**Kick-off: folding GPS camera quadcopter**

Walkers and travellers want to film from the air with an aircraft that lives in a day bag. We'll build a ready-to-fly quadcopter with satellite positioning and a steadied camera under the nose. It carries no other payload. We plan 60,000 a year at a middle price, so cost counts in every piece, but the pictures must be steady.

**Targets**
- Ready to fly, no more than 500 g.
- Folded by hand, without tools and with its propellers on, it goes into a pouch of 200 x 120 x 65 mm.
- 24 minutes of hover in still air on a 66 W power budget. The pack must suit our 11.4 V charger.
- Up to 3.2 N of thrust from each rotor at full throttle, which the structure and joints must take. No arm may fold in flight.
- The camera looks anywhere from the horizon to straight down, and holds that view while the aircraft pitches or rolls by 25 degrees. It smooths heading swings of 20 degrees either way.
- Standing on flat ground, the camera clears it by at least 5 mm wherever it points.
- The owner changes the battery and a standard microSD card (15 x 11 x 1 mm) without tools.
- The battery's housing must meet flammability class V-0.
- Outdoor use in dry weather, 0 to 40 °C. Rain is not required.

**How we build**

We are an injection moulding house with hand assembly benches. Tools should open and shut straight, and each side slide has to earn its place. Assembly is people with screwdrivers and simple presses, so nothing may depend on fine adjustment or on telling near-identical small pieces apart. Motors, cells, camera and radio modules are bought.

---

**What the air and the bag ask for**

I work to a mass of 437 g. Hover then takes 0.437 x 9.81 / 4 = 1.07 N from each rotor, and full throttle gives 4 x 3.2 = 12.8 N, three times the weight. Anything carried must therefore stand 3 g in a hard climb. The hover energy is 66 W x 0.4 h = 26.4 Wh.

The pouch sets the layout. Propellers of 130 mm need motors 142 mm apart fore and aft and about 160 mm across. With fixed arms the aircraft is 193 mm wide without its blades, far over 120. With fixed legs it is 69 mm high, over 65. Arms, legs and blades must all fold.

**Four arms round a narrow waist**

The arms swing on upright hinges, the front pair aft and the rear pair forward, beside a waist 51 mm wide. Hinging them downward would put the motors under the belly, where the battery and feet belong. The arm length of 52 mm is close to the limit: folded, the front and rear motor bells on one side clear each other by less than 1 mm.

One-piece propellers lose here. The folded motors stand 22 mm apart at the same height, so two 130 mm propellers can't both lie along the body. Each blade therefore turns on its own rivet and lies back along its arm.

Each motor leans 6 degrees outward. Upright, the blade tips would all but touch the cover's crown. Leaning, they pass nearly 7 mm over it, for half a percent of lift.

**Holding an arm open without a lock**

Thrust bends the arm at its hinge with 3.2 N x 52 mm = 166 N mm. Two plain bearings nearly 14 mm apart take that as about 12 N each: a 3 mm steel pin above, and the collar of a fixed acetal cam below.

The motor's reaction torque, up to 33 N mm, tries to swing the arm shut. A friction hinge loosens with wear, and a latch is one more thing to forget. I use two three-lobed face cams pressed together by a spring. Their ramps rise 2.3 mm over 54 degrees, or 2.44 mm per radian. At 26 N the spring gives 26 x 2.44 = 63 N mm before friction helps. The crest, 12 degrees of flat, lies near half the fold, and on either side of it a loose arm runs to its stop. Three flats match the three lobes, so a cam fits whichever way it is dropped in.

The arms are 30% glass-filled nylon, moulded as channels open below, 9.5 mm wide with 1.2 mm walls. Thrust stresses the beam by only about 2 MPa. Stiffness and rough handling justify the glass. Left and right are mirror images, and each needs a side core for the wire slot and the leg's pin.

**Legs that stay down under load**

The sole touches 14 degrees outside the leg's pivot, so weight presses the leg onto its shoulder. Two sprung cheeks snap over lands in the pod at either end of the 90 degree fold. With the legs folded, the aircraft lies on two posts behind the camera and two tail skids.

**Propellers**

At 17,000 rpm a blade of roughly 0.95 g, centred 30 mm out, pulls with 0.00095 x 0.030 x 1780² = about 90 N. Full throttle may reach √3 times hover's 11,000 rpm, or 19,000, and 113 N. A single plate would leave its rivet as a cantilever, so hub and cap hold it at both ends. The rivet's shoulder stands on the hub, which lets it be set hard while the blade keeps 0.2 mm of end play. Hubs, caps and blades are glass-filled nylon. The blades come in two mirrored hands that look alike in one colour. The clockwise ones are therefore pale grey, and so are the two arms that carry them, front left and rear right.

The bought 1,700 rpm/V motor gives 5.6 mN m per ampere. Full throttle asks 33 mN m, which is 6 A, its peak rating. There is no reserve above that.

**Keeping the picture still**

Two axes would leave heading swings in the film, so there are three: yaw, roll, pitch. Geared servos have backlash. Flat direct-drive motors have none, and they give 3 mN m, 5 at peak. 20 g hanging 5 mm off an axis asks 1 mN m, and 3 in a 3 g climb; the true offsets must still be worked out. Yaw arm and roll yoke are stamped and bent from 1 mm aluminium.

The leads run through hollow shafts and rubber bushes of 3 mm bore or more, large enough for their plugs. The gimbal hangs on four hollow silicone dampers of 0.7 N/mm each. With about 25 g on them that is √(2800 / 0.025) / 2π = 53 Hz, well under the rotors' 183 Hz in hover.

**A battery that swings in from below**

Three 3.8 V cells of 2.4 Ah give 11.4 V and 27.4 Wh. Drawing the pack out through the tail would cost the bay where the height and flow sensors look down. Instead it hooks in at the front, swings up 13 degrees and clicks onto one sprung latch. Corner radii of 2 mm in front and 8 mm behind stop it going in backwards. The cells have 2.1 mm to swell. Four motors at 6 A draw 24 A through a 25 A connector. The 5 V supply adds up to 5 x 2 / 11.4 = 0.9 A. That leaves no reserve, so a stronger connector must be fitted before release. The card socket opens into the same bay.

Running dry would drop the aircraft, so the flight controller must land it by itself when a tenth of the charge is left.

Acetal and plain silicone would leave the pack's housing short of V-0. The latch is therefore V-0 nylon and the keypad V-0 silicone, and case and lid are V-0 PC-ABS. Damp air swells the nylon by some 0.7%, or 0.07 mm across the latch's 9.6 mm, where it has 0.3 mm of play.

**Boards, heat and wires**

The main board stands on bosses over the deck, above the battery. The video module's 2 W passes into a heat plate below it, and through a gap pad above it into a graphite foil under the cover, at an estimated 12 K/W. Air enters round the yaw motor and leaves under the tail. Each arm carries three phase wires and two lamp wires, which pass beside the hinge pin and up through a grommet in the deck. The compass sits in the rear left leg, away from the battery's current.

**Moulding and assembly**

Body and belly are PC-ABS, and the cover is ABS for its finish. The body flares upward from its seam and all its bays open downward, so its tool opens straight. Of the pieces we make, only the pitch pin is turned.

Pins and grommets go into the body first. Then, with the body on its back, arms, springs and cams are set in. The belly, with the fixed cams pressed in, closes the hinges. Gimbal, boards, cover and propellers follow. The belly's screws release all four hinges for service, together with the screw in each pin's foot.

Screws of one thickness in two near lengths would need separate trays. All 1.4 mm screws are therefore 4 mm long and grip by at least 4 - 1.2 = 2.8 mm, save the main board's rear pair, where boss and deck together are 2.6 mm thick. All M2 screws are 4 mm long too: the same one holds the motors, with 4 - 1.6 = 2.4 mm of thread, and closes the hinge pins, with 4 mm.

**Check against the brief**

The larger cells called for below are not yet in the model.

- Mass: met, 437 g of 500.
- Pouch: met, about 172 x 105 x 59 mm in 200 x 120 x 65, with the blades laid back and no tool needed.
- 24 minutes: missed. 27.4 Wh / 66 W is 24.9 minutes to an empty pack, and the tenth kept for landing leaves 24.9 x 0.9 = 22.4. To reach 24 takes 26.4 / 0.9 = 29.3 Wh, or cells of 29.3 / 11.4 = 2.57 Ah. Made thicker, these would take 1.5 of the 2.1 mm left for swelling, so before release larger cells and a pack to hold them must be worked out against mass and the 66 W. The hover time is still to be tested.
- 11.4 V charger: met, three 3.8 V cells in series.
- 66 W: to be tested. The rotors alone take 4 x 0.011 N m x 1,152 rad/s = 51 W, so motors and drivers must be very efficient. They share the other 15 W with the boards; if that falls short, another motor or blade is needed.
- 3.2 N thrust, no folding in flight: met by calculation, 63 N mm against 33. The beam's 2 MPa compares with some 100 that damp glass-filled nylon stands.
- Camera: travel met. Pitch runs from 40 degrees above level to 30 past straight down, roll 37 and yaw 28 either way. With the nose 25 degrees down, the front blades may show in the picture's upper corners; that is to be tested, as is the film's steadiness. If they show, the lens must be narrower.
- Ground clearance: met, nearly 8 mm against 5 with the camera rolled to its stop.
- Battery and card without tools: met. A fingertip moves the latch, and the card's hinged holder opens into the bay.
- V-0 housing: not shown yet. Case, lid, latch and keypad are all V-0 grades, but each must be rated at its thinnest, 1 mm in the case and 0.8 mm in the keypad. The closed pack is still to be tested, with the latch's slide and the gauge's light through the keypad.
- 0 to 40 °C: to be tested. The video module should run some 24 K above the air, or at 64 °C on the hottest day, which its maker must allow.
- No look-alike small pieces: met. The two hands of blades differ in colour, as their arms do. The 1.4 mm and M2 screws have one length each, and the 1.7 mm screws, at 6 and 12 mm, are plainly different. The two M1.6 kinds differ in head and drive.
- Cost: not costed. Pieces, tools and bench time must be priced for 60,000 a year.

Nothing is sealed, as rain is not required. Two weak spots stay open. Folded, a level camera clears the table by 3.5 mm, but a limp one that flops to its roll stop touches it, so it needs longer posts or a clip. The compass sits some 30 mm from a motor's magnets and depends on calibration. If its heading drifts with the motors running, it must move.

design.py (build123d, millimetres) builds the pieces and their assembly, and ends with product, the parts list, where each made piece names the folder of its shop programs. Its other words: bodies: what moves as one, the first standing still; joins: how the copies of a body hold; joints: a tree, each at 0 in the pose drawn; stops: copies that meet at the end of a range; followers: pushed along until they touch; springs: their two ends; cables: drawn only; order: each copy with the way it comes from, and how far; show: about six seconds of the product at work; limbs: a latch, tab or flap that bends as part of its piece; yearly: how many are made in a year; spec: the ratings, loads, sizes and flows of such a product; drives: what moves each axis; tools: tool points with their payload; balances: it walks, flies, swims or balances. Part 1 of 3:

FILE: design.py
"""Folding GPS camera quadcopter, 437 g. The nose points to -x, the left side to -y."""

import functools
import math
from itertools import accumulate

from build123d import *


# ---- Mouldings and screws
WALL, DRAFT = 1.2, 0.8
SHELL_SCREW, SHELL_PILOT, SHELL_CLEAR, SHELL_HEAD = 1.7, 1.35, 1.9, 3.7  # thread-forming screws
SMALL_SCREW, SMALL_PILOT, SMALL_CLEAR, SMALL_HEAD = 1.4, 1.1, 1.6, 3
BOSS_D, BOSS_CORE_D, BOSS_CORE_TOP = 3.8, 2.2, 38.6  # the tall bosses are cored from below

# ---- Hull: the cover's rim from nose to tail (x, half width, height), and how far the wall has tucked in at the seam and again at the belly
RIM = [(-83, 0, 52, 1, 5), (-82.5, 13, 52, 1, 5), (-80, 23.5, 52, 1.2, 4), (-73.5, 31, 53, 1.2, 2), (-64, 34.6, 55, 0.9, 0.6),
       (-54, 35.5, 57, 0.9, 0.6), (-44, 34.4, 58, 1.2, 1), (-32, 31.7, 59, 2, 1.6), (-17, 27.6, 57, 2.9, 2), (0, 25.4, 53, 2.6, 2),
       (15, 26.8, 51, 2.2, 3.6), (28, 30.5, 50, 2, 3.6), (40, 34.5, 49, 1.3, 1), (53, 36.6, 48, 0.8, 0.5), (63, 35.2, 48, 0.8, 0.5),
       (72, 30, 48, 0.9, 0.8), (79, 20.5, 48, 1.2, 1.5), (81.5, 10, 48, 1.4, 2), (82, 0, 48, 1.4, 2)]
# The cover's crown: x, height on the centre line, and its drop 40 to the side
CROWN = [(-105, 38, 5), (-90, 48.5, 5.6), (-75, 56.2, 6.2), (-60, 61, 6.4), (-45, 63, 6.4), (-30, 62.5, 6.6), (-15, 60.3, 8.2), (0, 57.9, 10.6),
         (15, 56.2, 11.4), (30, 55.5, 10), (45, 55, 8), (60, 53.9, 6.8), (75, 51.2, 6.2), (90, 46.4, 6), (105, 40, 6)]
BELLY_Z, SEAM_Z, DECK_Z, HULL_TOP = 24.5, 30.5, 45, 66
DECK_TOP = DECK_Z + WALL
COVER_WALL, COVER_OVERHANG, BELLY_WALL = 1.3, 0.3, 1.3
COVER_LIP = (1.9, 2.8, 1.3)  # set in outside, set in inside, depth
NOSE_ARCH = [(23.2, 29), (21, 34.5), (13, 38), (0, 39)]  # half width, height
GIMBAL_BAY = [(-44.7, 23.3, 4), (-77.6, 23.3, 2), (-80.5, 12, 20)]  # x, half width, corner radius
GIMBAL_NOTCH = (-47.5, 23.3)  # the belly's opening for the gimbal: rear end, half width
SENSOR_BAY = (60.1, 76, 13, 40)  # front, rear, half width, roof
# Arm pockets: their inner wall (x, half width, corner radius) between the stop for the open arm and that for the folded one
FRONT_NICHE, REAR_NICHE = [(-52, 24.6, 4)], [(57, 20.2, 3)]
POCKET_REACH, POCKET_PLAY, STOP_PLAY = 44, 0.3, 0.05
SHELF_X = 44  # the rear pockets' floors begin here, clear of the folded legs
WIRE_HOLES, WIRE_HOLE_D = [(-52.4, 27.6), (58.4, 22.9)], 5  # in the pockets' roofs
GROMMET_FLANGE, GROMMET_SLOT, RUBBER_GRIP = (6.6, 0.8), (3.8, 1.6), 0.2  # the slot squeezes an arm's wires
COVER_SCREWS = [(-50, 19.3, 53), (41, 29.9, DECK_TOP)]  # x, y, height of the joint
COVER_HOLES = [(SHELL_CLEAR, SHELL_PILOT, 7), (SMALL_CLEAR, SMALL_PILOT, 3.4)]  # for each: clearance, pilot, its depth
BELLY_SCREWS = [(-42, 24.8), (30, 22.3), (72.5, 17.5)]
AIR_SLOT, AIR_SLOT_AT = (12, 3.2), (67, 10.8)  # cooling air enters round the yaw motor, passes the sensor bay's roof
VENT_X, VENT_Y, VENT = (61, 63.4, 65.8, 68.2), 15, (1.3, 5.6)  # and leaves under the tail
SKID_AT, SKID, SKID_Z = (52.5, 24.7), (8, 6), 15  # the tail rests on these when the legs are folded
NOSE_SKID_D, NOSE_SKID_Z = 6.2, 11  # the nose rests on two posts round the belly's front screws, which keep the camera off the ground

# ---- Arms. An arm's frame stands on the pod's underside, x outward, y toward the waist
ARM_Z = 31
ARM_L, BEAM_W = 52, 9.5
FRONT_ARM = dict(pod=(-71, 81.5), sweep=7, crank=4.6, fold=96, niche=FRONT_NICHE, back=9.65)  # crank: the hinge's place beside the beam's centre line
REAR_ARM = dict(pod=(71, 79.5), sweep=8, crank=-1, fold=87.5, niche=REAR_NICHE, back=12)  # back: from the hinge to the pocket's end
HEEL_X, REAR_HEEL = 0.5, 8.4  # the open arm stops with its heel on a shoulder in the pocket
BEAM_TOP = [(-62, 13.6), (-41, 13.6), (-29, 11.2), (-23, 11.2), (-10, 14.2), (0, 14.2)]
POD_D, POD_DRAFT = 19.2, 1
MOTOR_TILT, SEAT_Z, SEAT_WALL, SEAT_DEPTH, SEAT_D = 6, 12.3, 1.6, 2.7, 16.4
WIRE_SLOT = (-41.8, 10, 7.5, 3)  # x, z, length, height
WIRE_RELIEF = (4, 8.6, 1.1)  # a bevel on a rear arm's top edge, where it folds under the grommet and its wires: from and to, off the hinge, and depth
BEAM_NOTCH = (-37, -26, 0.8)  # in the lower edges of the front arms: from, to, height
COVER_SCREW_X, ARM_COVER_WALL, ARM_COVER_SEAT = (-19, -33), 1.1, 2.3
LAMP_X, LENS_D, LAMP_PEG_Y, LAMP_Z = -3.4, 5, 4.3, 3.1
LAMP_BOARD, LAMP_WIRE_AT = (7.6, 12.2, 0.8), (-2.2, -1.8)

# ---- Arm hinges: a spring (26 to 43 N) presses two three-lobed face cams together. Their ramps peak at half the fold, draw the arm onto either stop and hold it with 0.1 N m
BARREL_D, BARREL_FOOT, ARM_END_PLAY = 10.6, -1.5, 0.3
JOURNAL_D = 8.3  # the arm turns on the fixed cam's collar below, and on the pin 14 above it
THRUST_PAD = (-3.3, -1.7, 1.8)  # from, to, half width: it lies inboard of the pin, so the spring tips the arm into its bearings the way the rotor does
HINGE_PIN_D, HINGE_PIN_L, HINGE_PIN_Z, HINGE_PIN_HEAD, HINGE_PLAY = 3, 20, 26.4, (5.5, 1), 0.15  # its head and the screw in its foot take the spring's force off the shells
HINGE_KNURL = (3.2, 1.4)  # under the head, fast in the deck; drawn smooth
HINGE_THREAD_L, HINGE_SCREW_SEAT_D = 8, 4.4
CAM_D, CAM_FLAT, CAM_H, CAM_RISE, CAM_LOBES, CAM_LAND = 8, 3.4, 1.6, 2.3, 3, 6  # a flat for each lobe, so a cam is right whichever way it goes in
CAM_PHASE, CAM_PLAY, CAM_Z, CAM_SOCKET, FIXED_CAM_H, CAM_GRIP = 14, 0.2, 27.4, 1.8, 3.8, 0.04
CAM_RAMP = 180 / CAM_LOBES - CAM_LAND
CAM_LIFT = CAM_RISE * CAM_PHASE / CAM_RAMP
CAM_TOP = CAM_Z + FIXED_CAM_H + CAM_RISE + CAM_LIFT + CAM_H
BORE_TOP = BEAM_TOP[0][1] - WALL
HINGE_SPRING = dict(wire=0.9, outer=6.6, active_coils=3.25, free_length=10.1, fitted_length=round(ARM_Z + BORE_TOP - CAM_TOP, 2))

# ---- Legs, in the arm's frame: height, outer face, half width, half width of the outer face
LEG_ROWS = [(-ARM_Z, 13.1, 3.3, 1.6), (-28, 13.6, 4.3, 2.2), (-1, 14.5, 6, 3.2), (7.3, 13.1, 5.6, 3)]
LEG_INNER, LEG_SHOULDER, LEG_WALL, LEG_SADDLE_Z = 7.6, 9.6, 1, 3.6
SOLE_RISE = 0.7  # the sole touches at its outer edge, 14 degrees past the pivot, so the load presses the leg onto its stop
LEG_PIVOT, LEG_PIN_D, LEG_PIN_L, LEG_FOLD = (5, 2.3), 2, 12, 90  # pivot inside the pod
LEG_PIN_KNURL = (2.1, 2)  # at its outer end, fast in the pod; drawn smooth
LEG_PIN_SEAT, LEG_EYE = LEG_PIN_D + 0.04, LEG_PIN_D + 0.15  # the leg turns on the plain shank
CHEEK_Y, CHEEK_R, CHEEK_ROOT, CHEEK_FLEX_X, CHEEK_DRAFT = (1.7, 3.5), 2.2, 13.8, 11.5, 0.55
# Detent: each cheek ends in a tail, and springs inward as that rides over a land in the pod. It snaps in at either end with 0.15 N m
TAIL_R, TAIL_W, LAND_LIFT, LAND_RAMP = 4.1, 2.2, 0.4, 50
LEG_CAP_TOP, LEG_CAP_RAMP, LEG_SCREW_Z, LEG_SCREW_SEAT = -17.5, (3, 5), -24, 8.8

# ---- Rotor motor, a 1507 outrunner; z = 0 is its mounting face
BELL_D, BAND_Z, BAND_H, BELL_TOP = 18.2, 3, 9.5, 16
BASE_D, BASE_H, MOTOR_SCREW_R = 15.6, 2.6, 5  # three M2 on a 10 mm circle
STATOR_D, STACK_Z, STACK_H, TUBE_D, TUBE_H = 14.6, 4.6, 7, 6.4, 11.6
SHAFT_D, ROTOR_BEARING = 2, (2, 5, 2.5)  # MR52ZZ

# ---- Propeller
PIVOT_R, HUB_W, HUB_DISC_D, HUB_H, HUB_CAP_H, HUB_POST = 5.75, 6.2, 13.6, 2, 1.3, 5
HUB_FLUTE_X, HUB_FLUTE_D = 1.2, 1
HUB_SCREW_R, HUB_SCREW_SEAT = 4.8, 1  # two M1.6 into the bell
ROOT_D, ROOT_H, BLADE_PLAY, BLADE_FOLD = 5.6, 2.4, 0.1, 90
HUB_GAP = ROOT_H + 2 * BLADE_PLAY
RIVET_D, RIVET_NECK, RIVET_HEAD, RIVET_TAIL = 2, 1.4, (2.8, 0.5), (2.2, 0.5)  # its shoulder stands on the hub, so setting it leaves the blade free
# Blade sections from the pivot: span, leading edge (y, z), trailing edge (y, z), thickness, edge thickness
BLADE = [(1, 2.5, 1.2, -2.5, 1.2, 2.2, 1.8), (4, 2.7, 1.2, -2.7, 1.15, 2.2, 1.5), (7, 3.4, 1.5, -4, 0.4, 1.9, 1), (10, 4.3, 1.8, -7.2, -1.8, 1.6, 0.7),
         (13, 4.9, 1.9, -9.4, -3.1, 1.45, 0.6), (16, 5.1, 1.9, -9.6, -3.2, 1.35, 0.6), (21, 5, 1.8, -9, -2.8, 1.3, 0.6), (28, 4.7, 1.6, -8, -2.2, 1.2, 0.6),
         (38, 4.1, 1.4, -6.6, -1.4, 1.1, 0.6), (48.5, 3.5, 1.2, -5.2, -0.7, 1.05, 0.6), (59, 2.9, 1, -3.7, -0.1, 1, 0.6)]  # edges kept 0.6 thick
SPINE = [(2, 2.2), (2.2, 2.5), (2.4, 2.7), (2.3, 2.3), (1.4, 0.9)]  # the rib on the first sections: half width, top
ROTOR_ANGLES = (71, -76, 122, -125)  # front left, front right, rear left, rear right, from each arm
BLADE_ANGLES = ((4, 4), (20, 23), (-3, -8), (-16, 9))

# ---- Gimbal; its frame stands on the camera's centre
CAMERA_AT = (-76.5, 0, 23)
YAW_X, YAW_POSE = -67, 6
CAMERA_W, CAMERA_D, CAMERA_WALL = 24.4, 20, 1.2
SNOUT = [(0, CAMERA_W, CAMERA_D, 1.5), (-3.8, 23.7, 19, 2), (-7.7, 21.6, 16.3, 3), (-11.5, 17.6, 12, 4)]  # x, width, height, corner radius
WINDOW, WINDOW_R, WINDOW_T = (14, 8.8), 2.8, 0.5
LENS_BARREL_D, LENS_SEAT_X, MODULE_BACK_X, CAMERA_SCREW_Z = 7.6, -5, -0.3, 7.1
SHEET, BEND_R = 1, 1
EAR_Y, EAR_R, YOKE_X = 12.6, 5.8, 13.5
ARM_CAP_WALL, ARM_CAP_DEPTH = 1, 5
EAR_CAP_RIM = (0.7, 3.6)  # a yoke cap's rim: how far it stands out, and its height
GIMBAL_MOTOR_D, GIMBAL_MOTOR_H, GIMBAL_FLANGE, GIMBAL_SCREW_R, GIMBAL_SHAFT, GIMBAL_BORE = 12, 7.5, 2.2, 3.8, 4, 3.2
PITCH_BEARING, PITCH_BEARING_Y, PITCH_PIN_BORE, PITCH_PIN_FLANGE = (5, 8, 2.5), 7.7, 3.6, (6.4, 0.6)  # MR85ZZ
EAR_WIRE_X, EAR_PEGS, PEG_D = 9, (6.7, 3.5), 1.2
YAW_WIRE_Z, YAW_PEGS = 13.7, (11.3, 3.4)
BUSH_HOLE_D, BUSH_FLANGE, BUSH_BORE, BUSH_GRIP = 3.6, (4.2, 0.4), 3, 0.1  # rubber lines each punched hole that a lead passes; every bore passes the leads' plugs (2.4 x 1.2 end on)
UPRIGHT_X = YOKE_X + SHEET + GIMBAL_MOTOR_H
DAMPERS, DAMPER_H, DAMPER_D, DAMPER_NECK, DAMPER_FLANGE = [(-73, 13.5), (-57, 13.5)], 4, 8.4, 6, 7.2
DAMPER_WALL = 0.5  # hollow balls of 30 Shore A, 0.7 N/mm each: the gimbal hangs at 53 Hz, and the rotors hover at 183
PLATE_Z = DECK_TOP + DAMPER_H
YAW_ARM_TOP = PLATE_Z - GIMBAL_MOTOR_H - CAMERA_AT[2]
YAW_HOLE_D = 16
GIMBAL_BOARD, GIMBAL_BOARD_AT, GIMBAL_BOARD_SCREWS = (21, 33, 0.8), (-53, 0, 53.6), [(-50, 11.5), (-50, -11.5)]
GIMBAL_PLUG_X, GIMBAL_PLUG_Y, GIMBAL_LINK_AT = -60.9, dict(pitch=-12, gyroscope=-6, roll=0, yaw=10.5), (-45.5, -4)  # where the leads enter its plugs
# Each axis finds its place at its stops when it is switched on. Pitch: level to straight down, and the aircraft's own tilt either way
YAW_STOP, ROLL_STOP, PITCH_MIDDLE = 28, 37, 40
YAW_POST_X, YAW_POST_D = 2.5, 2.8  # two posts under the gimbal's plate meet the yaw arm's edges
ROLL_POST_D, ROLL_POST_HOLE = 2.4, 2.7  # the yaw arm cap's two pegs reach on to meet the yoke's back
STOP_PIN_D, STOP_PIN_L, STOP_PIN_HEAD, STOP_PIN_R = 1.6, 3, (2.8, 1), 4.8  # ISO 8746; it runs from the right ear in a half-round recess of the camera's back

# ---- Battery, in the belly. It is hooked in at the front and swung up until its latch clicks
BATTERY_AT, BATTERY, BATTERY_WALL = (7, 0, 18.7), (100, 36.2, 24.7), 1
BATTERY_R = (2, 8)  # front and rear corners: turned round, the pack doesn't pass the bay's mouth
BAY_PLAY, BAY_SWING, BATTERY_SWING, LEAD_IN = 0.45, 1.9, 13, 0.8
BAY_RIB_X, BAY_RIB_Y, BAY_RIB_PLAY, BAY_RIB_FOOT = (-32, 42), 8, 0.05, 35.5  # these ribs locate the pack, not its contacts
BAY_PAD, BAY_PAD_X = (5, 20, 0.9), (-36, 39)  # foam that presses the pack onto hook and latch
CELL, CELL_X, TAB_Y = (84, 33.4, 7.2), -6.2, 9
SWELL = BATTERY[2] - BATTERY_WALL - 3 * CELL[2]  # 2.1, a tenth of the stack
CELL_PAD, CELL_PAD_Y, THERMISTOR = (70, 4, SWELL), 13, (25, 3.6, 0.5)
LEDGE_Z = BELLY_Z + BELLY_WALL - BATTERY_AT[2]  # hook and latch lie on the belly's floor
HOOK = (2.3, 12, 1.8)
LATCH_W, LATCH_X, LATCH_TOP, LATCH_NOSE, LATCH_TRAVEL = 9.6, 47.7, 12, 1.3, 1.6  # the lead-in falls steeply from the top to the nose, so the bay's edge pushes the latch back
LATCH_RAIL, LATCH_RAIL_Y = (6.4, 2.4), (3, 7)  # length, height; inner and outer face
LATCH_TAB, LATCH_LIP, LATCH_RIB_Z = -3, 2.6, (0.4, 2.2, 4)  # a fingertip presses the ribs, and draws the pack down by the lip
LATCH_WEDGE, LATCH_PLAY = 0.2, 0.15  # the nose's 9 degree slope draws the pack home, and locks itself
SPRING_POST, LATCH_SPRING_Z = (40.8, 42.3, 2.7, 6.2), 3.6  # from, to, half width, top
LATCH_SPRING = dict(wire=0.45, outer=4.6, active_coils=4, free_length=9, fitted_length=round(LATCH_X - SPRING_POST[1], 2))  # 4.5 to 6.5 N
PACK_BOARD, PACK_BOARD_AT = (32.6, 21.2, 1), (36.4, 0, 13.6)
KEY_X, KEY, PIP_Y, PIP_D = 38.6, (3.2, 7), (-12, -8, 8, 12), 1.4
KEY_PROUD, KEY_PLUNGER, KEY_PLAY = 1, (2.2, 4), 0.15  # the key stands out by more than its stroke; its plunger passes the board's edge
SOCKET_X, SOCKET, SOCKET_H, BLADE_Y = 39.8, (4.8, 18), 6, (-6, -2, 2, 6)
CONTACT_BLADE, CONTACT_SLOT = (2.4, 0.6, 4.2), (4.1, 1.1)  # the slots' springs follow the blades, and aren't drawn

# ---- Electronics
MAIN_BOARD, MAIN_BOARD_AT = (102, 38, 1.2), (7, 0, 47.6)
PLUG_X = BATTERY_AT[0] + SOCKET_X
MAIN_SCREWS, MAIN_EAR = [(-28, 21.2), (PLUG_X, 12)], 2.8  # the rear pair stands beside the battery's plug, and takes its push
SPACER_H = 5
MOTOR_PAD_X, MOTOR_PAD_Y, PHASE_PITCH, LAMP_PAD_X, LAMP_PAD_Y = (-35, 36.8), 12, 4.2, (-27, 40.5), 3.8  # where the arms' wires are soldered in, front and rear
NOSE_PLUG_X, NOSE_PLUG_Y, TAIL_PLUG_X, TAIL_PLUG_Y = -3, 4.5, 57.4, (6.6, 14.2)  # where the other leads enter its plugs
HEAT_PLATE, HEAT_PLATE_R, HEAT_PLATE_X = (24, 49, SHEET), 6, MAIN_SCREWS[0][0]
HEAT_PLATE_Z = MAIN_BOARD_AT[2] + MAIN_BOARD[2] + SPACER_H
SPREADER_X, SPREADER_W, SPREADER_T = (-74, 32), 40, 0.2  # a gap pad passes the video module's 2 W to this foil under the cover: 12 K/W with the heat plate
SONAR_AT, SONAR_D, FLOW_AT, FLOW_D = (67, -5.8), 10, (67, 7), 5
GPS_X, GPS_CAN, SENSOR_WIRE_AT, BAROMETER_AT = 69.3, (15, 15, 2), (63, 11), (6, 11.6)
CARD_AT, CARD_WINDOW, CARD_RIM, CARD_BOARD = (10, 0), 16, 0.7, (18, 18, 0.4)  # the memory card is changed in the battery's bay


# ================================================================ Shapes that many pieces share
def slope(height, draft=DRAFT):
    return abs(height) * math.tan(math.radians(draft))


def both_sides(places):
    return [(p[0], side * p[1], *p[2:]) for p in places for side in (-1, 1)]


def oblong(x0, x1, y0, y1, r=0):
    return [(x0, y0, r), (x1, y0, r), (x1, y1, r), (x0, y1, r)]


def centred(length, width, r=0, at=(0, 0)):
    return oblong(at[0] - length / 2, at[0] + length / 2, at[1] - width / 2, at[1] + width / 2, r)


def outline(corners, grow=0, z=0):
    """A closed wire through corners (x, y, radius), moved outward by grow."""
    if sum(a[0] * b[1] - b[0] * a[1] for a, b in zip(corners, corners[1:] + corners[:1])) < 0:
        corners = corners[::-1]
    points, bends = [Vector(c[0], c[1], z) for c in corners], []
    for k, point in enumerate(points):
        come, go = (point - points[k - 1]).normalized(), (points[(k + 1) % len(points)] - point).normalized()
        turn = math.atan2(come.cross(go).Z, come.dot(go))
        out = (come + go).normalized().cross(Vector(0, 0, 1))
        tip = point + out * (grow / math.cos(turn / 2))
        r = math.copysign(max(corners[k][2] + grow * math.copysign(1, turn), 0.2), turn) if corners[k][2] else 0
        run = r * math.tan(turn / 2)
        bends.append((tip - come * run, tip - out * (r / math.cos(turn / 2) - r), tip + go * run))
    edges = []
    for bend, following in zip(bends, bends[1:] + bends[:1]):
        if (bend[0] - bend[2]).length > 1e-6:
            edges.append(Edge.make_three_point_arc(*bend))
        edges.append(Edge.make_line(bend[2], following[0]))
    return Wire(edges)


def drafted(corners, z0, z1, grow=0, draft=DRAFT, on=Plane.XY):
    """A prism that has its size at z0 and narrows toward z1."""
    return on * Solid.make_loft([outline(corners, grow, z0), outline(corners, grow - slope(z1 - z0, draft), z1)], ruled=True)


def tapered(first, z0, second, z1, on=Plane.XY):
    return on * Solid.make_loft([outline(first, 0, z0), outline(second, 0, z1)], ruled=True)


def peg(d, z0, z1, at=(0, 0), draft=DRAFT, on=Plane.XY):
    """A round boss or core pin that has its size at z0 and narrows toward z1."""
    foot = Plane((at[0], at[1], z0), z_dir=(0, 0, z1 - z0))
    if not draft:
        return on * Solid.make_cylinder(d / 2, abs(z1 - z0), foot)
    return on * Solid.make_cone(d / 2, d / 2 - slope(z1 - z0, draft), abs(z1 - z0), foot)


def rod(d, z0, z1, at=(0, 0), on=Plane.XY):
    return peg(d, z0, z1, at, 0, on)


def countersink(d, z, depth, at=(0, 0)):
    """The lead-in of a hole whose mouth is at z; it lies above z if depth is positive."""
    return peg(d + 2 * abs(depth), z, z + 1.2 * depth, at, 45)


def block(x0, x1, y0, y1, z0, z1):
    return Solid.make_box(x1 - x0, y1 - y0, z1 - z0, Plane((x0, y0, z0)))


ALONG_Y = Plane((0, 0, 0), x_dir=(0, 0, 1), z_dir=(0, 1, 0))  # its x is z, its y is x
UP, DOWN = (Align.CENTER, Align.CENTER, Align.MIN), (Align.CENTER, Align.CENTER, Align.MAX)
CUT = Mode.SUBTRACT


# ================================================================ Where the arms stand
class Corner:
    """One of the four arms. hand 1 carries a clockwise rotor, hand -1 is its mirror image."""

    def __init__(self, name, sizes, side):
        self.name, self.side, self.crank, self.fold, self.back = name, side, sizes["crank"], sizes["fold"], sizes["back"]
        self.niche = [(x, side * y, r) for x, y, r in sizes["niche"]]
        self.end = 1 if sizes["pod"][0] > 0 else -1
        self.hand = self.end * side
        self.heading = side * (90 - self.end * sizes["sweep"])
        self.frame = Location((sizes["pod"][0], side * sizes["pod"][1], ARM_Z), (0, 0, self.heading))
        self.motor = self.frame * MOTOR_SEAT.location
        self.hinge = self.at(-ARM_L, self.crank, 0)[:2]
        self.fixed_cam = Location((*self.hinge, CAM_Z), (0, 0, self.heading + 180 - self.hand * CAM_PHASE))

    def at(self, x, y, z):
        return point(self.frame, x, self.hand * y, z)

    def way(self, x, y, z):
        return way(self.frame, x, self.hand * y, z)

    def pocket(self):
        """The recess in the hull's side: a shoulder stops the open arm's heel, and a wall lies along the folded arm."""
        def along_arm(behind, y, r):
            a, b = self.at(-ARM_L, self.crank - behind, 0), self.at(0, self.crank - behind, 0)
            return a[0] + (b[0] - a[0]) * (y - a[1]) / (b[1] - a[1]), y, r

        beside_barrel = BARREL_D / 2 + POCKET_PLAY
        shoulder = [(*self.at(HEEL_X - STOP_PLAY - ARM_L, self.crank - behind, 0)[:2], 0.5) for behind in (self.back, beside_barrel)]
        opened = [along_arm(self.back, self.side * POCKET_REACH, 0), *shoulder, along_arm(beside_barrel, self.niche[0][1], 3.5)]
        root = Location((*self.hinge, 0), (0, 0, self.heading + self.hand * self.fold))
        wall = ((13.5, STOP_PLAY, 1.5), (20, STOP_PLAY, 0), (44, 3 * POCKET_PLAY, 0))  # past the stop it falls away, clear of the folded leg
        folded = [(*point(root, run, self.hand * (BEAM_W / 2 - self.crank + gap))[:2], r) for run, gap, r in wall]
        return [*opened, *self.niche, *folded, (folded[-1][0], self.side * POCKET_REACH, 0)]


def point(place, x=0, y=0, z=0):
    return [round(v, 3) for v in (place * Pos(x, y, z)).position]


def way(place, x, y, z):
    return [round(v, 5) for v in ((place * Pos(x, y, z)).position - place.position).normalized()]


MOTOR_SEAT = Plane(Location((0, 0, SEAT_Z), (0, MOTOR_TILT, 0)))
CORNERS = [Corner("front left", FRONT_ARM, -1), Corner("front right", FRONT_ARM, 1), Corner("rear left", REAR_ARM, -1), Corner("rear right", REAR_ARM, 1)]
MOTOR_SCREWS = [(MOTOR_SCREW_R * math.cos(a), MOTOR_SCREW_R * math.sin(a)) for a in (math.radians(120 * k) for k in range(3))]


# ================================================================ Hull
def hull_ring(z, inset):
    """The hourglass outline at a height; inset is a number, or a rule for each row of RIM."""
    rows = RIM + [(r[0], -r[1], *r[2:]) for r in RIM[-2:0:-1]]
    spots = [Vector(r[0], r[1], z) for r in rows]
    run = [0, *accumulate((b - a).length for a, b in zip(spots, spots[1:] + spots[:1]))]
    rim = Edge.make_spline(spots, periodic=True, parameters=run)
    inward = [rim.tangent_at(s).cross(Vector(0, 0, 1)) for s in spots]
    moved = [s + n * (inset(r) if callable(inset) else inset) for s, n, r in zip(spots, inward, rows)]
    return Wire([Edge.make_spline(moved, periodic=True, parameters=run)])


def hull(inset=0, floor=0):
    """The body's flaring wall, run on past the cover."""
    def ring(z):
        return hull_ring(z, lambda r: inset + COVER_OVERHANG + (r[3] - COVER_OVERHANG) * (r[2] - z) / (r[2] - SEAM_Z))
    return Solid.make_loft([ring(SEAM_Z + floor), ring(HULL_TOP)], ruled=True)


def belly_hull(inset=0, floor=0, top=SEAM_Z):
    def ring(z):
        return hull_ring(z, lambda r: inset + r[3] + r[4] * (SEAM_Z - z) / (SEAM_Z - BELLY_Z))
    return Solid.make_loft([ring(BELLY_Z + floor), ring(top)], ruled=True)


def under_crown(depth=0, half=56):
    """All that lies at least depth under the cover's top."""
    sections = []
    for x, z, drop in CROWN:
        top, edge = z - depth, z - depth - drop * (half / 40) ** 2
        arch = Edge.make_bezier((x, -half, edge), (x, 0, 2 * top - edge), (x, half, edge))
        sections.append(Wire([arch, *Wire.make_polygon([(x, half, edge), (x, half, 0), (x, -half, 0), (x, -half, edge)], close=False).edges()]))
    return Solid.make_loft(sections)


POCKETS = [c.pocket() for c in CORNERS]
PACK_END, PACK_SIDE = BATTERY[0] / 2, BATTERY[1] / 2


def pack_plan(play=0, swing=0, x=0):
    side = [(x - PACK_END - play, PACK_SIDE + play, BATTERY_R[0] + play), (x + PACK_END + swing, PACK_SIDE + play, BATTERY_R[1] + play)]
    return side + [(x, -y, r) for x, y, r in side[::-1]]


BATTERY_BAY = pack_plan(BAY_PLAY, BAY_SWING, BATTERY_AT[0])


def bays(wall=0):
    """The hollows in the body's underside; with a wall, the humps that they make inside it."""
    side = [GIMBAL_BAY[0], (RIM[0][0] - 5, GIMBAL_BAY[0][1], 0)] if wall else GIMBAL_BAY  # the deck runs on into the nose
    gimbal = side + [(x, -y, r) for x, y, r in side[::-1]]
    front, rear, half, roof = SENSOR_BAY
    shapes = [(gimbal, DECK_Z), (BATTERY_BAY, DECK_Z), (oblong(front, rear, -half, half, 2), roof), *((p, DECK_Z) for p in POCKETS)]
    return [drafted(corners, SEAM_Z - 0.5, top + wall, wall, 0.6) for corners, top in shapes]


def nose_arch():
    with BuildPart() as arch:
        with BuildSketch(Plane.YZ.offset(RIM[0][0] - 2)):
            with BuildLine():
                bow = Spline([*NOSE_ARCH, *((-y, z) for y, z in NOSE_ARCH[-2::-1])])
                Line(bow @ 0, bow @ 1)
            make_face()
        extrude(amount=10, dir=(1, 0, 0))
    return arch.part


def body_posts(wall=WALL):
    """The hollow towers through which the cover's front screws pass."""
    x, y, z = COVER_SCREWS[0]
    return [peg(SHELL_HEAD + 2 * wall + 0.1, DECK_Z + wall / 2 - 0.01, z - WALL + wall, (x, side * y)) for side in (-1, 1)]


def bay_ribs():
    """They rise out of the bay's walls to touch the pack's lid; the rear pair follows its swing."""
    def rib(plan, face, wall):
        return tapered(plan(face, wall + 0.7, 0.8), DECK_Z + 0.1, plan(wall + 0.1, wall + 0.6, 0.6), BAY_RIB_FOOT)

    middle, lid = BATTERY_AT[0], BATTERY_AT[2] + BATTERY[2]
    ribs = [rib(lambda a, b, w: oblong(x - w, x + w, side * a, side * b), PACK_SIDE, PACK_SIDE + BAY_PLAY) for x in BAY_RIB_X for side in (-1, 1)]
    for end, play in ((-1, BAY_PLAY), (1, BAY_SWING)):
        face = PACK_END + BAY_RIB_PLAY - play * (DECK_Z - lid - LEAD_IN / 4) / (lid - BAY_RIB_FOOT)
        ribs += [rib(lambda a, b, w: oblong(middle + end * a, middle + end * b, y - w, y + w), face, PACK_END + play) for y in (-BAY_RIB_Y, BAY_RIB_Y)]
    return ribs


YAW_POSTS = both_sides([(YAW_X + YAW_POST_X, (EAR_R + YAW_POST_D / 2 + YAW_POST_X * math.sin(math.radians(YAW_STOP))) / math.cos(math.radians(YAW_STOP)))])


def make_body():
    with BuildPart() as room:
        add(hull(WALL, WALL))
        add(bays(WALL), mode=CUT)
    with BuildPart() as body:
        add(hull())
        add(room.part, mode=CUT)
        add(under_crown(COVER_WALL), mode=Mode.INTERSECT)
        add(body_posts())
        add([peg(BOSS_D + 0.4, SEAM_Z + 0.5, SEAM_Z + 7, at) for at in both_sides(BELLY_SCREWS)])
        add([peg(BOSS_D + 0.6, SEAM_Z + 0.5, MAIN_BOARD_AT[2], at, 0.55) for at in both_sides(MAIN_SCREWS[:1])])
        add([peg(BOSS_D, DECK_Z + 0.5, MAIN_BOARD_AT[2], at) for at in both_sides(MAIN_SCREWS[1:])])
        add([drafted(centred(9, WALL, 0, (GPS_X, side * (GPS_CAN[0] + WALL + 0.2) / 2)), SENSOR_BAY[3] + 0.5, SENSOR_BAY[3] + WALL + 1.4) for side in (-1, 1)])  # they locate the receiver
        add([peg(HINGE_PIN_D + 2.4, DECK_Z + 0.5, HINGE_PIN_Z + HINGE_PIN_L, c.hinge) for c in CORNERS])
        add(drafted(centred(CARD_WINDOW + 2 * WALL, CARD_WINDOW + 2 * WALL, 1.5, CARD_AT), DECK_Z + 0.5, DECK_TOP + CARD_RIM))
        add([peg(2.4, DECK_Z + 0.5, MAIN_BOARD_AT[2], at) for at in both_sides([(NOSE_PLUG_X, NOSE_PLUG_Y)])])  # they back the main board's plugs
        add(bays(), mode=CUT)
        add(bay_ribs())
        add(nose_arch(), mode=CUT)
        add([peg(SHELL_HEAD + 0.1, DECK_Z - 1, z - WALL, (x, y)) for x, y, z in both_sides(COVER_SCREWS[:1])], mode=CUT)
        add([rod(clear, DECK_Z - 1, z + 1, (x, side * y)) for (x, y, z), (clear, _, _) in zip(COVER_SCREWS, COVER_HOLES) for side in (-1, 1)], mode=CUT)
        add([rod(SHELL_PILOT, SEAM_Z - 1, SEAM_Z + 6, at) for at in both_sides(BELLY_SCREWS)], mode=CUT)
        add([peg(BOSS_CORE_D, SEAM_Z - 1, BOSS_CORE_TOP, at) for at in both_sides(MAIN_SCREWS[:1])], mode=CUT)
        add([peg(SHELL_PILOT + 0.05, DECK_Z + 3, DECK_Z - 5, at, 0.55) for at in both_sides(MAIN_SCREWS[:1])], mode=CUT)
        add([rod(SMALL_PILOT, DECK_Z - 1, DECK_Z + 3, at) for at in both_sides(MAIN_SCREWS[1:])], mode=CUT)
        add([rod(HINGE_PIN_D + HINGE_PLAY, DECK_Z - 1, DECK_TOP + 1, c.hinge) for c in CORNERS], mode=CUT)
        add([rod(WIRE_HOLE_D, DECK_Z - 0.1, DECK_TOP + 0.1, at) for at in both_sides(WIRE_HOLES)], mode=CUT)
        add([rod(DAMPER_NECK, DECK_Z - 1, DECK_TOP + 1, at) for at in both_sides(DAMPERS)], mode=CUT)
        add(rod(YAW_HOLE_D, DECK_Z - 1, DECK_TOP + 1, (YAW_X, 0)), mode=CUT)  # also the inlet for cooling air
        add([rod(YAW_POST_D + 2.6, DECK_Z - 1, DECK_TOP + 1, at) for at in YAW_POSTS], mode=CUT)
        add(drafted(centred(*SOCKET, 0.6, (PLUG_X, 0)), DECK_Z - 1, DECK_TOP + 1, 0.3, 0), mode=CUT)
        add(drafted(centred(CARD_WINDOW, CARD_WINDOW, 0.6, CARD_AT), DECK_Z - 1, DECK_TOP + 1, 0, 0), mode=CUT)
        add([drafted(centred(*AIR_SLOT, 1.2, at), SENSOR_BAY[3] - 0.1, SENSOR_BAY[3] + 2, 0, 0) for at in both_sides([AIR_SLOT_AT])], mode=CUT)  # also for the sensors' leads
    return body.part


def make_top_cover():
    outer, inner, depth = COVER_LIP
    with BuildPart() as lip:
        add(Solid.extrude(Face(hull_ring(SEAM_Z + 1, outer)), (0, 0, 40)))
        add(Solid.extrude(Face(hull_ring(SEAM_Z, inner)), (0, 0, 45)), mode=CUT)
        add([block(22, 76, y, y + 30, 0, 80) for y in (-47, 17)], mode=CUT)  # no lip over the rear pockets
        add(under_crown(COVER_WALL + depth), mode=CUT)
    with BuildPart() as inside:
        add(under_crown(COVER_WALL))
        add(lip.part, mode=CUT)
        add([peg(BOSS_D, z, HULL_TOP, (x, y), -DRAFT) for x, y, z in both_sides(COVER_SCREWS)], mode=CUT)
    with BuildPart() as cover:
        add(Solid.extrude(Face(hull_ring(SEAM_Z, 0)), (0, 0, 40)))
        add(under_crown(), mode=Mode.INTERSECT)
        add(inside.part, mode=CUT)
        add([rod(pilot, z - 1, z + deep, (x, side * y)) for (x, y, z), (_, pilot, deep) in zip(COVER_SCREWS, COVER_HOLES) for side in (-1, 1)], mode=CUT)
    return cover.part


def belly_notches(wall=0):
    """The belly's wall steps back round the gimbal and the four arm roots."""
    rear, half = GIMBAL_NOTCH
    nose = drafted(oblong(-95, rear, -half, half, 5), BELLY_Z - 1, SEAM_Z + 2, wall)
    if wall:
        return nose, [drafted(p, SEAM_Z + 2, BELLY_Z, wall * 0.9, -2 * DRAFT) for p in POCKETS]
    shelves = [block(x0, x1, -60, 60, 0, BELLY_Z + BELLY_WALL) for x0, x1 in ((-99, 0), (SHELF_X, 99))]
    return nose, [drafted(p, SEAM_Z + 2, BELLY_Z - 1) - shelves for p in POCKETS]


def belly_towers(wall=BELLY_WALL):
    return [peg(SHELL_HEAD + 1.6 * wall + 0.1, BELLY_Z + 0.3, SEAM_Z - BELLY_WALL + wall, at) for at in both_sides(BELLY_SCREWS)]


def make_belly():
    floor = BELLY_Z + BELLY_WALL
    nose, pockets = belly_notches(BELLY_WALL)
    with BuildPart() as room:
        add(belly_hull(BELLY_WALL, BELLY_WALL, SEAM_Z + 1))
        add([nose, *pockets], mode=CUT)
    nose, pockets = belly_notches()
    with BuildPart() as belly:
        add(belly_hull())
        add(room.part, mode=CUT)
        add([nose, *pockets], mode=CUT)
        add([drafted(centred(*SKID, 1.5, at), SKID_Z, BELLY_Z + 0.5, 0, -5) for at in both_sides([SKID_AT])])
        add([peg(NOSE_SKID_D, NOSE_SKID_Z, BELLY_Z + 0.5, at, -1.5) for at in both_sides(BELLY_SCREWS[:1])])
        add(belly_towers())
        add([peg(BARREL_D - 0.2, floor - 0.5, ARM_Z + BARREL_FOOT - ARM_END_PLAY, c.hinge) for c in CORNERS])
        add([peg(d + 2.2, floor - 0.5, floor + 3, at) for d, at in ((SONAR_D, SONAR_AT), (FLOW_D, FLOW_AT))])
        add([drafted(centred(*SKID, 1.5, at), SKID_Z - 0.1, BELLY_Z, -1) for at in both_sides([SKID_AT])], mode=CUT)
        add(drafted(BATTERY_BAY, BELLY_Z - 1, floor + 0.01, 0, 0), mode=CUT)
        add(drafted(BATTERY_BAY, BELLY_Z - 0.1, BELLY_Z + LEAD_IN + 0.1, LEAD_IN + 0.1, 45), mode=CUT)
        add([c.fixed_cam * cam_room(-CAM_GRIP, 0, CAM_SOCKET + 1) for c in CORNERS], mode=CUT)
        add([rod(HINGE_PIN_D + HINGE_PLAY, BELLY_Z, SEAM_Z, c.hinge) for c in CORNERS], mode=CUT)
        add([peg(HINGE_SCREW_SEAT_D, BELLY_Z - 0.1, HINGE_PIN_Z, c.hinge) for c in CORNERS], mode=CUT)
        add([countersink(HINGE_PIN_D + HINGE_PLAY, CAM_Z + 0.01, -0.3, c.hinge) for c in CORNERS], mode=CUT)
        add([peg(SHELL_HEAD, SEAM_Z - BELLY_WALL, NOSE_SKID_Z - 1, at, -DRAFT) for at in both_sides(BELLY_SCREWS)], mode=CUT)
        add([rod(SHELL_CLEAR, BELLY_Z, SEAM_Z + 1, at) for at in both_sides(BELLY_SCREWS)], mode=CUT)
        add([peg(d + 0.1, BELLY_Z - 0.1, floor + 4, at, -DRAFT) for d, at in ((SONAR_D, SONAR_AT), (FLOW_D, FLOW_AT))], mode=CUT)
        add([drafted(centred(*VENT, 0.6, (x, side * VENT_Y)), BELLY_Z - 1, floor + 0.01, 0, 0) for x in VENT_X for side in (-1, 1)], mode=CUT)
    return belly.part


def make_wire_grommet():
    """z = 0 is the deck's top."""
    with BuildPart() as grommet:
        Cylinder(GROMMET_FLANGE[0] / 2, GROMMET_FLANGE[1], align=UP)
        Cylinder((WIRE_HOLE_D + RUBBER_GRIP) / 2, WALL, align=DOWN)
        chamfer(grommet.edges().group_by(Axis.Z)[0], 0.2)
        with BuildSketch():
            SlotOverall(*GROMMET_SLOT)
        extrude(amount=2, both=True, mode=CUT)
    return grommet.part


# ================================================================ Arms
def cam_room(play, z0, z1, draft=0):
    """The cam's section, round with a flat at each lobe."""
    reach = 2 * CAM_FLAT + play
    flats = [(reach * math.cos(a), reach * math.sin(a), 0) for a in (math.radians(60 + 120 * k) for k in range(CAM_LOBES))]
    with BuildPart() as room:
        add(peg(CAM_D + play, z0, z1, draft=draft))
        add(drafted(flats, z0 - 0.1, z1 + 0.1, 0, draft), mode=Mode.INTERSECT)
    return room.part


def under_beam_top(depth=0):
    with BuildPart() as side:
        with BuildSketch(Plane.XZ):
            add(Face(outline([(BEAM_TOP[0][0], -2, 0), *((x, z, 14 * (0 < k < len(BEAM_TOP) - 1)) for k, (x, z) in enumerate(BEAM_TOP)), (0, -2, 0)], -depth)))
        extrude(amount=15, both=True)
    return side.part


def arm_plan(crank):
    """The beam with its root round the hinge, and the heel behind it."""
    r, half = BARREL_D / 2, BEAM_W / 2
    inner, heel = -ARM_L - r, HEEL_X - ARM_L
    barrel_back = [(inner, crank - r, r - 0.1), (heel, crank - r, 0.4)]
    blend = [(-10.5, -half, 7), (-4.5, -half - 3, 0), (-4.5, half + 3, 0), (-10.5, half, 7)]  # it flares into the pod
    if crank > 0:
        return [*barrel_back, (heel, -half, 0.8), *blend, (r - ARM_L, half, 0), (r - ARM_L, crank + r, r - 0.3), (inner, crank + r, r - 0.1)]
    tooth = [(heel, crank - REAR_HEEL, 0.6), (heel + 2.2, crank - REAR_HEEL, 0.8), (heel + 2.6, crank - r + 0.5, 1)]
    return [*barrel_back, *tooth, (13 - ARM_L, -half, 6), *blend, (inner, half, r)]


CHANNEL = oblong(BARREL_D / 2 + 0.2 - ARM_L, -4, WALL - BEAM_W / 2, BEAM_W / 2 - WALL, 1)
LEG_NOTCH = (CHEEK_Y[1] + 0.2, LEG_PIVOT[1] + CHEEK_R + 0.5)  # half width, height
PAD_X = LEG_PIVOT[0] - TAIL_R - 0.2  # where the pads for the leg's pin begin


def below_seat(z):
    return MOTOR_SEAT * block(-20, 20, -20, 20, -30, z)


def over_seat(d, z):
    """A round room that stands on the motor's slanting seat."""
    with BuildPart() as room:
        add(peg(d, SEAT_Z - 3, 20, draft=-DRAFT))
        add(below_seat(z), mode=CUT)
    return room.part


def arm_solid(crank, inset=0):
    with BuildPart() as beam:
        add(drafted(arm_plan(crank), -inset, 16, -inset))
        add(under_beam_top(inset), mode=Mode.INTERSECT)
    with BuildPart() as arm:
        add(peg(POD_D - 2 * inset, -inset, 18, draft=POD_DRAFT))
        add(below_seat(-SEAT_WALL / 2 if inset else SEAT_DEPTH), mode=Mode.INTERSECT)
        add(beam.part)
    return arm.part


def arm_notches(crank):
    """One for the leg's cheeks; a cranked arm has a second under its beam."""
    start, end, height = BEAM_NOTCH
    leg = drafted(oblong(LEG_PIVOT[0], POD_D, -LEG_NOTCH[0], LEG_NOTCH[0]), -1, LEG_NOTCH[1])
    beam = drafted([(-1, start - 2, 0), (height, start, 0), (height, end, 0), (-1, end + 0.5, 0)], -BEAM_W, BEAM_W, 0, 0, ALONG_Y)
    return [leg, beam] if crank > 0 else [leg]


def leg_pads(side):
    """Beside each cheek: the seat of the leg's pin, and a rib that carries the detent's land."""
    return [drafted(oblong(x, POD_D, side * LEG_NOTCH[0], side * y), -1, 14, 0, -DRAFT) for x, y in ((PAD_X, LEG_NOTCH[0] + WALL), (LEG_PIVOT[0] - 1.7, POD_D))]


def detent_land(side):
    """It fills the quarter between the tail's two places, and slopes down to each."""
    x, z = LEG_PIVOT
    tail, foot = CHEEK_Y[1] - slope(CHEEK_ROOT - x + TAIL_R - 1, CHEEK_DRAFT), LEG_NOTCH[0] + 0.1
    run = 1 / math.tan(math.radians(LAND_RAMP))

    def plan(top):
        edge = x - TAIL_W / 2
        return [(PAD_X + 0.1, side * (foot + 0.3), 0), (PAD_X + 0.1, side * top, 0), (edge - run * (tail - top), side * top, 0), (edge + run * (foot + 0.3 - tail), side * (foot + 0.3), 0)]

    start, crest = z + TAIL_W / 2 - run * (foot - tail), z + TAIL_W / 2 + run * LAND_LIFT
    with BuildPart() as land:
        add(Solid.make_loft([outline(plan(foot), 0, start), outline(plan(tail - LAND_LIFT), 0, crest), outline(plan(tail - LAND_LIFT), slope(8, 0.55), crest + 7.6)], ruled=True))
        add(rod(2 * CHEEK_R + 0.5, -POD_D, POD_D, (z, x), ALONG_Y), mode=CUT)
    return land.part


def arm_cores():
    """The wire slot and the blind hole for the leg's pin; both are cored from the waist's side."""
    x, z, length, height = WIRE_SLOT
    return [drafted(centred(height, length, 1.3, (z, x)), 30, BEAM_W / 2 - WALL - 0.3, 0.3, 0.65, ALONG_Y), rod(LEG_PIN_SEAT, 30, -LEG_PIN_L / 2, LEG_PIVOT[::-1], ALONG_Y)]


def wire_relief():
    start, end, depth = WIRE_RELIEF
    foot, top = (oblong(start - grow - ARM_L, end + grow - ARM_L, BEAM_W / 2 - grow, BEAM_W, 1) for grow in (0, depth))
    return tapered(foot, BORE_TOP - 0.3, top, BEAM_TOP[0][1] + 0.1)


@functools.cache
def arm(crank):
    hinge = (-ARM_L, crank)
    with BuildPart() as channel:
        add(drafted(CHANNEL, -1, 15))
        if crank > 0:
            add(drafted(oblong(HEEL_X + 1.5 - ARM_L, -ARM_L + 8, WALL + 0.1 - BEAM_W / 2, crank - BARREL_D / 2, 0.8), -1, 15))
        add(under_beam_top(WALL + 0.1), mode=Mode.INTERSECT)
    with BuildPart() as room:
        add(peg(POD_D - 2 * WALL, -1, 18, draft=POD_DRAFT))
        add(channel.part)
        add(over_seat(POD_D - 0.2, -SEAT_WALL), mode=CUT)
        add([peg(3.2, ARM_COVER_SEAT, 14, (x, 0), -0.5) for x in COVER_SCREW_X], mode=CUT)
        add([*leg_pads(-1), *leg_pads(1), detent_land(-1), detent_land(1)], mode=CUT)
    with BuildPart() as part:
        add(arm_solid(crank))
        add(peg(BARREL_D - 0.05, 0.01, BARREL_FOOT, hinge))
        add(Pos(*hinge) * drafted(oblong(*THRUST_PAD[:2], -THRUST_PAD[2], THRUST_PAD[2], 0.5), BORE_TOP + 0.5, DECK_Z - ARM_Z - 0.03))
        add(room.part, mode=CUT)
        add(over_seat(SEAT_D, 0), mode=CUT)
        add(Pos(*hinge) * cam_room(CAM_PLAY + 0.08, 0, BORE_TOP, 0.5), mode=CUT)
        add([rod(JOURNAL_D, BARREL_FOOT - 1, CAM_Z + FIXED_CAM_H + 0.3 - ARM_Z, hinge), countersink(JOURNAL_D, BARREL_FOOT - 0.01, 0.3, hinge)], mode=CUT)
        add(rod(HINGE_PIN_D + HINGE_PLAY, 0, 16, hinge), mode=CUT)
        add([rod(2.4, SEAT_Z - 3, SEAT_Z + 2, (x - 0.1, y)) for x, y in MOTOR_SCREWS], mode=CUT)
        add(rod(5, SEAT_Z - 3, SEAT_Z + 2), mode=CUT)
        add(rod(3, SEAT_Z - 3, SEAT_Z + 2, (-6.3, 0)), mode=CUT)  # the motor's leads
        add(arm_notches(crank), mode=CUT)
        add([rod(SMALL_PILOT, 0, 9.5, (x, 0)) for x in COVER_SCREW_X], mode=CUT)
        add(arm_cores(), mode=CUT)
        if crank < 0:
            add(wire_relief(), mode=CUT)
    return part.part


def handed(shape, hand):
    with BuildPart() as part:
        add(shape if hand > 0 else shape.mirror(Plane.XZ))
    return part.part


def make_front_left_arm():
    return handed(arm(FRONT_ARM["crank"]), 1)


def make_front_right_arm():
    return handed(arm(FRONT_ARM["crank"]), -1)


def make_rear_left_arm():
    return handed(arm(REAR_ARM["crank"]), -1)


def make_rear_right_arm():
    return handed(arm(REAR_ARM["crank"]), 1)


def make_arm_cover():
    with BuildPart() as cover:
        with BuildSketch():
            Circle(POD_D / 2 - WALL - 0.2)
            add(Face(outline(CHANNEL, -0.2)))
            add(Face(outline(oblong(PAD_X - 0.3, POD_D, -POD_D, POD_D))), mode=CUT)
        extrude(amount=ARM_COVER_WALL)
        add([peg(SMALL_HEAD + 1.8, 0.5, ARM_COVER_SEAT, (x, 0)) for x in COVER_SCREW_X])
        add([peg(2.2, 0.5, LAMP_Z, at) for at in both_sides([(LAMP_X, LAMP_PEG_Y)])])
        add([rod(PEG_D, 1, LAMP_Z + LAMP_BOARD[2] + 0.6, at) for at in both_sides([(LAMP_X, LAMP_PEG_Y)])])
        add([rod(SMALL_HEAD, -1, ARM_COVER_SEAT - 1, (x, 0)) for x in COVER_SCREW_X], mode=CUT)
        add([rod(SMALL_CLEAR, 0, 4, (x, 0)) for x in COVER_SCREW_X], mode=CUT)
        add(rod(LENS_D + 0.1, -1, 2, (LAMP_X, 0)), mode=CUT)
    return cover.part


def make_lamp_lens():
    with BuildPart() as lens:
        Cylinder(LENS_D / 2, ARM_COVER_WALL, align=UP)
        with Locations((0, 0, ARM_COVER_WALL)):
            Cylinder(LENS_D / 2 + 0.7, 0.8, align=UP)
        chamfer(lens.edges().group_by(Axis.Z)[0], 0.3)
    return lens.part


def board(size, radius, holes=(), d=2):
    with BuildPart() as bare:
        with BuildSketch():
            RectangleRounded(size[0], size[1], radius)
            if holes:
                with Locations(*holes):
                    Circle(d / 2, mode=CUT)
        extrude(amount=size[2])
    return bare.part


LAMP_HOLES = both_sides([(0, LAMP_PEG_Y)])


def make_lamp_board():
    return board(LAMP_BOARD, 3, LAMP_HOLES, PEG_D + 0.1)

def cam_lobes(z):
    """Three teeth with helical flanks, standing on the height z."""
    with BuildPart() as lobe:
        for step in range(7):
            half = CAM_LAND / 2 + CAM_RAMP * (1 - step / 6)
            with BuildSketch(Plane.XY.offset(z + CAM_RISE * step / 6)):
                with BuildLine():
                    inner, outer = (CenterArc((0, 0), r, -half, 2 * half) for r in (1, CAM_D / 2 + 0.5))
                    Line(inner @ 0, outer @ 0)
                    Line(inner @ 1, outer @ 1)
                make_face()
        loft()
    return [Rot(0, 0, 360 * k / CAM_LOBES) * lobe.part for k in range(CAM_LOBES)]


def make_hinge_cam():
    """It slides in the arm's bore, and turns with it."""
    with BuildPart() as cam:
        Cylinder(CAM_D, CAM_H, align=UP)
        add(cam_lobes(CAM_H))
        add(cam_room(0, 0, 10), mode=Mode.INTERSECT)
        chamfer(cam.faces().sort_by(Axis.Z)[0].outer_wire().edges(), 0.3)
        add([rod(HINGE_PIN_D + CAM_PLAY, -1, 10), countersink(HINGE_PIN_D + CAM_PLAY, -0.01, 0.3)], mode=CUT)
    return cam.part


def make_fixed_cam():
    """Its foot is pressed into the belly; its collar is the arm's lower bearing."""
    with BuildPart() as lobes:
        add(cam_lobes(FIXED_CAM_H))
        add(peg(2 * CAM_FLAT, FIXED_CAM_H, FIXED_CAM_H + CAM_RISE + 1), mode=Mode.INTERSECT)
    with BuildPart() as cam:
        add(cam_room(0, 0, CAM_SOCKET))
        chamfer(cam.edges().group_by(Axis.Z)[0], 0.3)
        add(rod(JOURNAL_D - HINGE_PLAY, CAM_SOCKET, FIXED_CAM_H))
        chamfer(cam.edges().group_by(Axis.Z)[-1], 0.2)
        add(lobes.part)
        add(rod(HINGE_PIN_D + HINGE_PLAY / 2, -1, 10), mode=CUT)
    return cam.part


def coil(spring):
    with BuildPart() as tube:
        with BuildSketch():
            Circle(spring["outer"] / 2)
            Circle(spring["outer"] / 2 - spring["wire"], mode=CUT)
        extrude(amount=spring["fitted_length"])
    return tube.part


def make_hinge_spring():
    return coil(HINGE_SPRING)


# ================================================================ Legs
def leg_solid(inset=0, past=0):
    """The leg's taper; with an inset the hollow in it, which runs past its open inner face."""
    sections = []
    for k, (z, out, half, flat) in enumerate(LEG_ROWS):
        sole, top, inner = k == 0, k == len(LEG_ROWS) - 1, LEG_INNER - past
        z += (SOLE_RISE + inset) * sole - inset * top
        lean = (0.2 if inset else -SOLE_RISE) * sole - 0.5 * top  # draft on the sole and the top
        side = [(inner, half - inset + 0.1 * past, 0), (out - 2.4 - 0.4 * inset, half - inset - 0.4, 0.4), (out - inset, flat - 0.4 * inset, 1)]
        sections.append(Wire.make_polygon([(x, s * y, z + lean * (x - LEG_INNER) / (out - LEG_INNER)) for s in (-1, 1) for x, y, _ in side[::-s]]))
    return Solid.make_loft(sections, ruled=True)


def leg_relief():
    """The step in the leg's inner face that lies against the pod; at the top it wraps round it."""
    with BuildPart() as relief:
        with BuildSketch(Plane.XZ):
            Polygon((LEG_INNER - 2, -2.2), (LEG_SHOULDER + 0.1, -0.7), (LEG_SHOULDER + 0.1, LEG_SADDLE_Z), (LEG_INNER - 2, LEG_SADDLE_Z + 0.5), align=None)
        extrude(amount=30, both=True)
        add(peg(POD_D + 0.06, 0, 12, draft=POD_DRAFT))
    return relief.part


def make_leg():
    x, z = LEG_PIVOT
    with BuildPart() as leg:
        add(leg_solid())
        add(leg_solid(LEG_WALL, 1), mode=CUT)
        add(leg_relief(), mode=CUT)
        for side in (-1, 1):
            cheek = [(z - CHEEK_R - 0.2, 13.7, 0), (z - CHEEK_R, x - CHEEK_R, CHEEK_R - 0.1), (z + CHEEK_R, x - CHEEK_R, CHEEK_R - 0.1), (z + CHEEK_R + 0.2, 13, 0)]
            tail = [(z + edge * (TAIL_W / 2 - drop), x - run, r) for edge in (-1, 1) for run, drop, r in ((1, 0, 0), (TAIL_R, 0.04, 0.4))[::-edge]]
            with BuildPart(mode=Mode.ADD):
                add([drafted(plan, side * CHEEK_Y[0], side * CHEEK_Y[1], 0, 0, ALONG_Y) for plan in (cheek, tail)])
                add(drafted(centred(CHEEK_Y[1] - CHEEK_Y[0], 20, 0, (side * sum(CHEEK_Y) / 2, 0)), CHEEK_ROOT, 0, -0.001, CHEEK_DRAFT, Plane.YZ), mode=Mode.INTERSECT)
        add(peg(3, 13.2, LEG_SCREW_SEAT + 1, (0, LEG_SCREW_Z), on=Plane.YZ))
        add(rod(SMALL_PILOT, LEG_INNER, 13.1, (0, LEG_SCREW_Z), Plane.YZ), mode=CUT)
        add(rod(LEG_EYE, -10, 10, (z, x), ALONG_Y), mode=CUT)
    return leg.part


def make_leg_cap():
    with BuildPart() as cap:
        add(leg_solid(LEG_WALL + 0.1, 1))
        with BuildSketch(Plane.XZ):  # its top slopes into the leg's hollow
            (run, rise), back = LEG_CAP_RAMP, LEG_INNER + ARM_COVER_WALL
            Polygon((LEG_INNER, -ARM_Z), (back, -ARM_Z), (back, LEG_CAP_TOP - 0.3), (back + run, LEG_CAP_TOP + rise - 0.3), (LEG_INNER + run, LEG_CAP_TOP + rise), (LEG_INNER, LEG_CAP_TOP), align=None)
        extrude(amount=10, both=True, mode=Mode.INTERSECT)
        add(peg(SMALL_HEAD + 2.1, LEG_INNER + 0.5, LEG_SCREW_SEAT + 1, (0, LEG_SCREW_Z), on=Plane.YZ))
        add(rod(SMALL_HEAD, LEG_INNER - 1, LEG_SCREW_SEAT, (0, LEG_SCREW_Z), Plane.YZ), mode=CUT)
        add(rod(SMALL_CLEAR, LEG_INNER, 12, (0, LEG_SCREW_Z), Plane.YZ), mode=CUT)
    return cap.part


ANTENNA, ANTENNA_Z = (0.4, 3.6, 18), -11  # printed strip in each front leg
COMPASS = (1.2, 3.6, 12)  # in the rear left leg, 80 from the battery's current


def leg_strip(size):
    with BuildPart() as strip:
        Box(*size, align=(Align.MAX, Align.CENTER, Align.CENTER))
    return strip.part


def make_antenna():
    return leg_strip(ANTENNA)


def make_compass():
    return leg_strip(COMPASS)


# ================================================================ Propellers
def blade_section(row, lower=None):
    x, lead_y, lead_z, trail_y, trail_z, thick, edge = row
    lead, trail = Vector(x, lead_y, lead_z), Vector(x, trail_y, trail_z)
    middle = (lead + trail) / 2 + Vector(0, 0, 0.035 * max(lead_y - trail_y - ROOT_D, 0))  # camber

    def face(side, start, end):
        rise = Vector(0, 0, side * edge / 2)
        return Edge.make_bezier(start + rise, 2 * middle - (lead + trail) / 2 + Vector(0, 0, side * (thick - edge / 2)), end + rise)

    if lower:  # all that lies under the camber line, for the mould
        corners = [trail, (x, -lower, trail_z), (x, -lower, -lower), (x, lower, -lower), (x, lower, lead_z), lead]
        return Wire([Edge.make_bezier(lead, 2 * middle - (lead + trail) / 2, trail), *Wire.make_polygon(corners, close=False).edges()])
    top, bottom = face(1, lead, trail), face(-1, trail, lead)
    return Wire([top, Edge.make_line(top @ 1, bottom @ 0), bottom, Edge.make_line(bottom @ 1, top @ 0)])


def blade_rows(count=30):
    """Sections at even steps on curves through the given ones: a loft through uneven sections bulges."""
    spans = [row[0] for row in BLADE]
    curves = [Edge.make_spline([(row[0], *row[k:k + 2]) for row in BLADE], parameters=spans).geom_adaptor() for k in (1, 3, 5)]
    steps = [spans[0] + (spans[-1] - spans[0]) * k / (count - 1) for k in range(count)]
    return [(x, *(v for curve in curves for v in curve.Value(x).Coord()[1:])) for x in steps]


def blade_loft(lower=None):
    return Solid.make_loft([blade_section(row, lower) for row in blade_rows()])
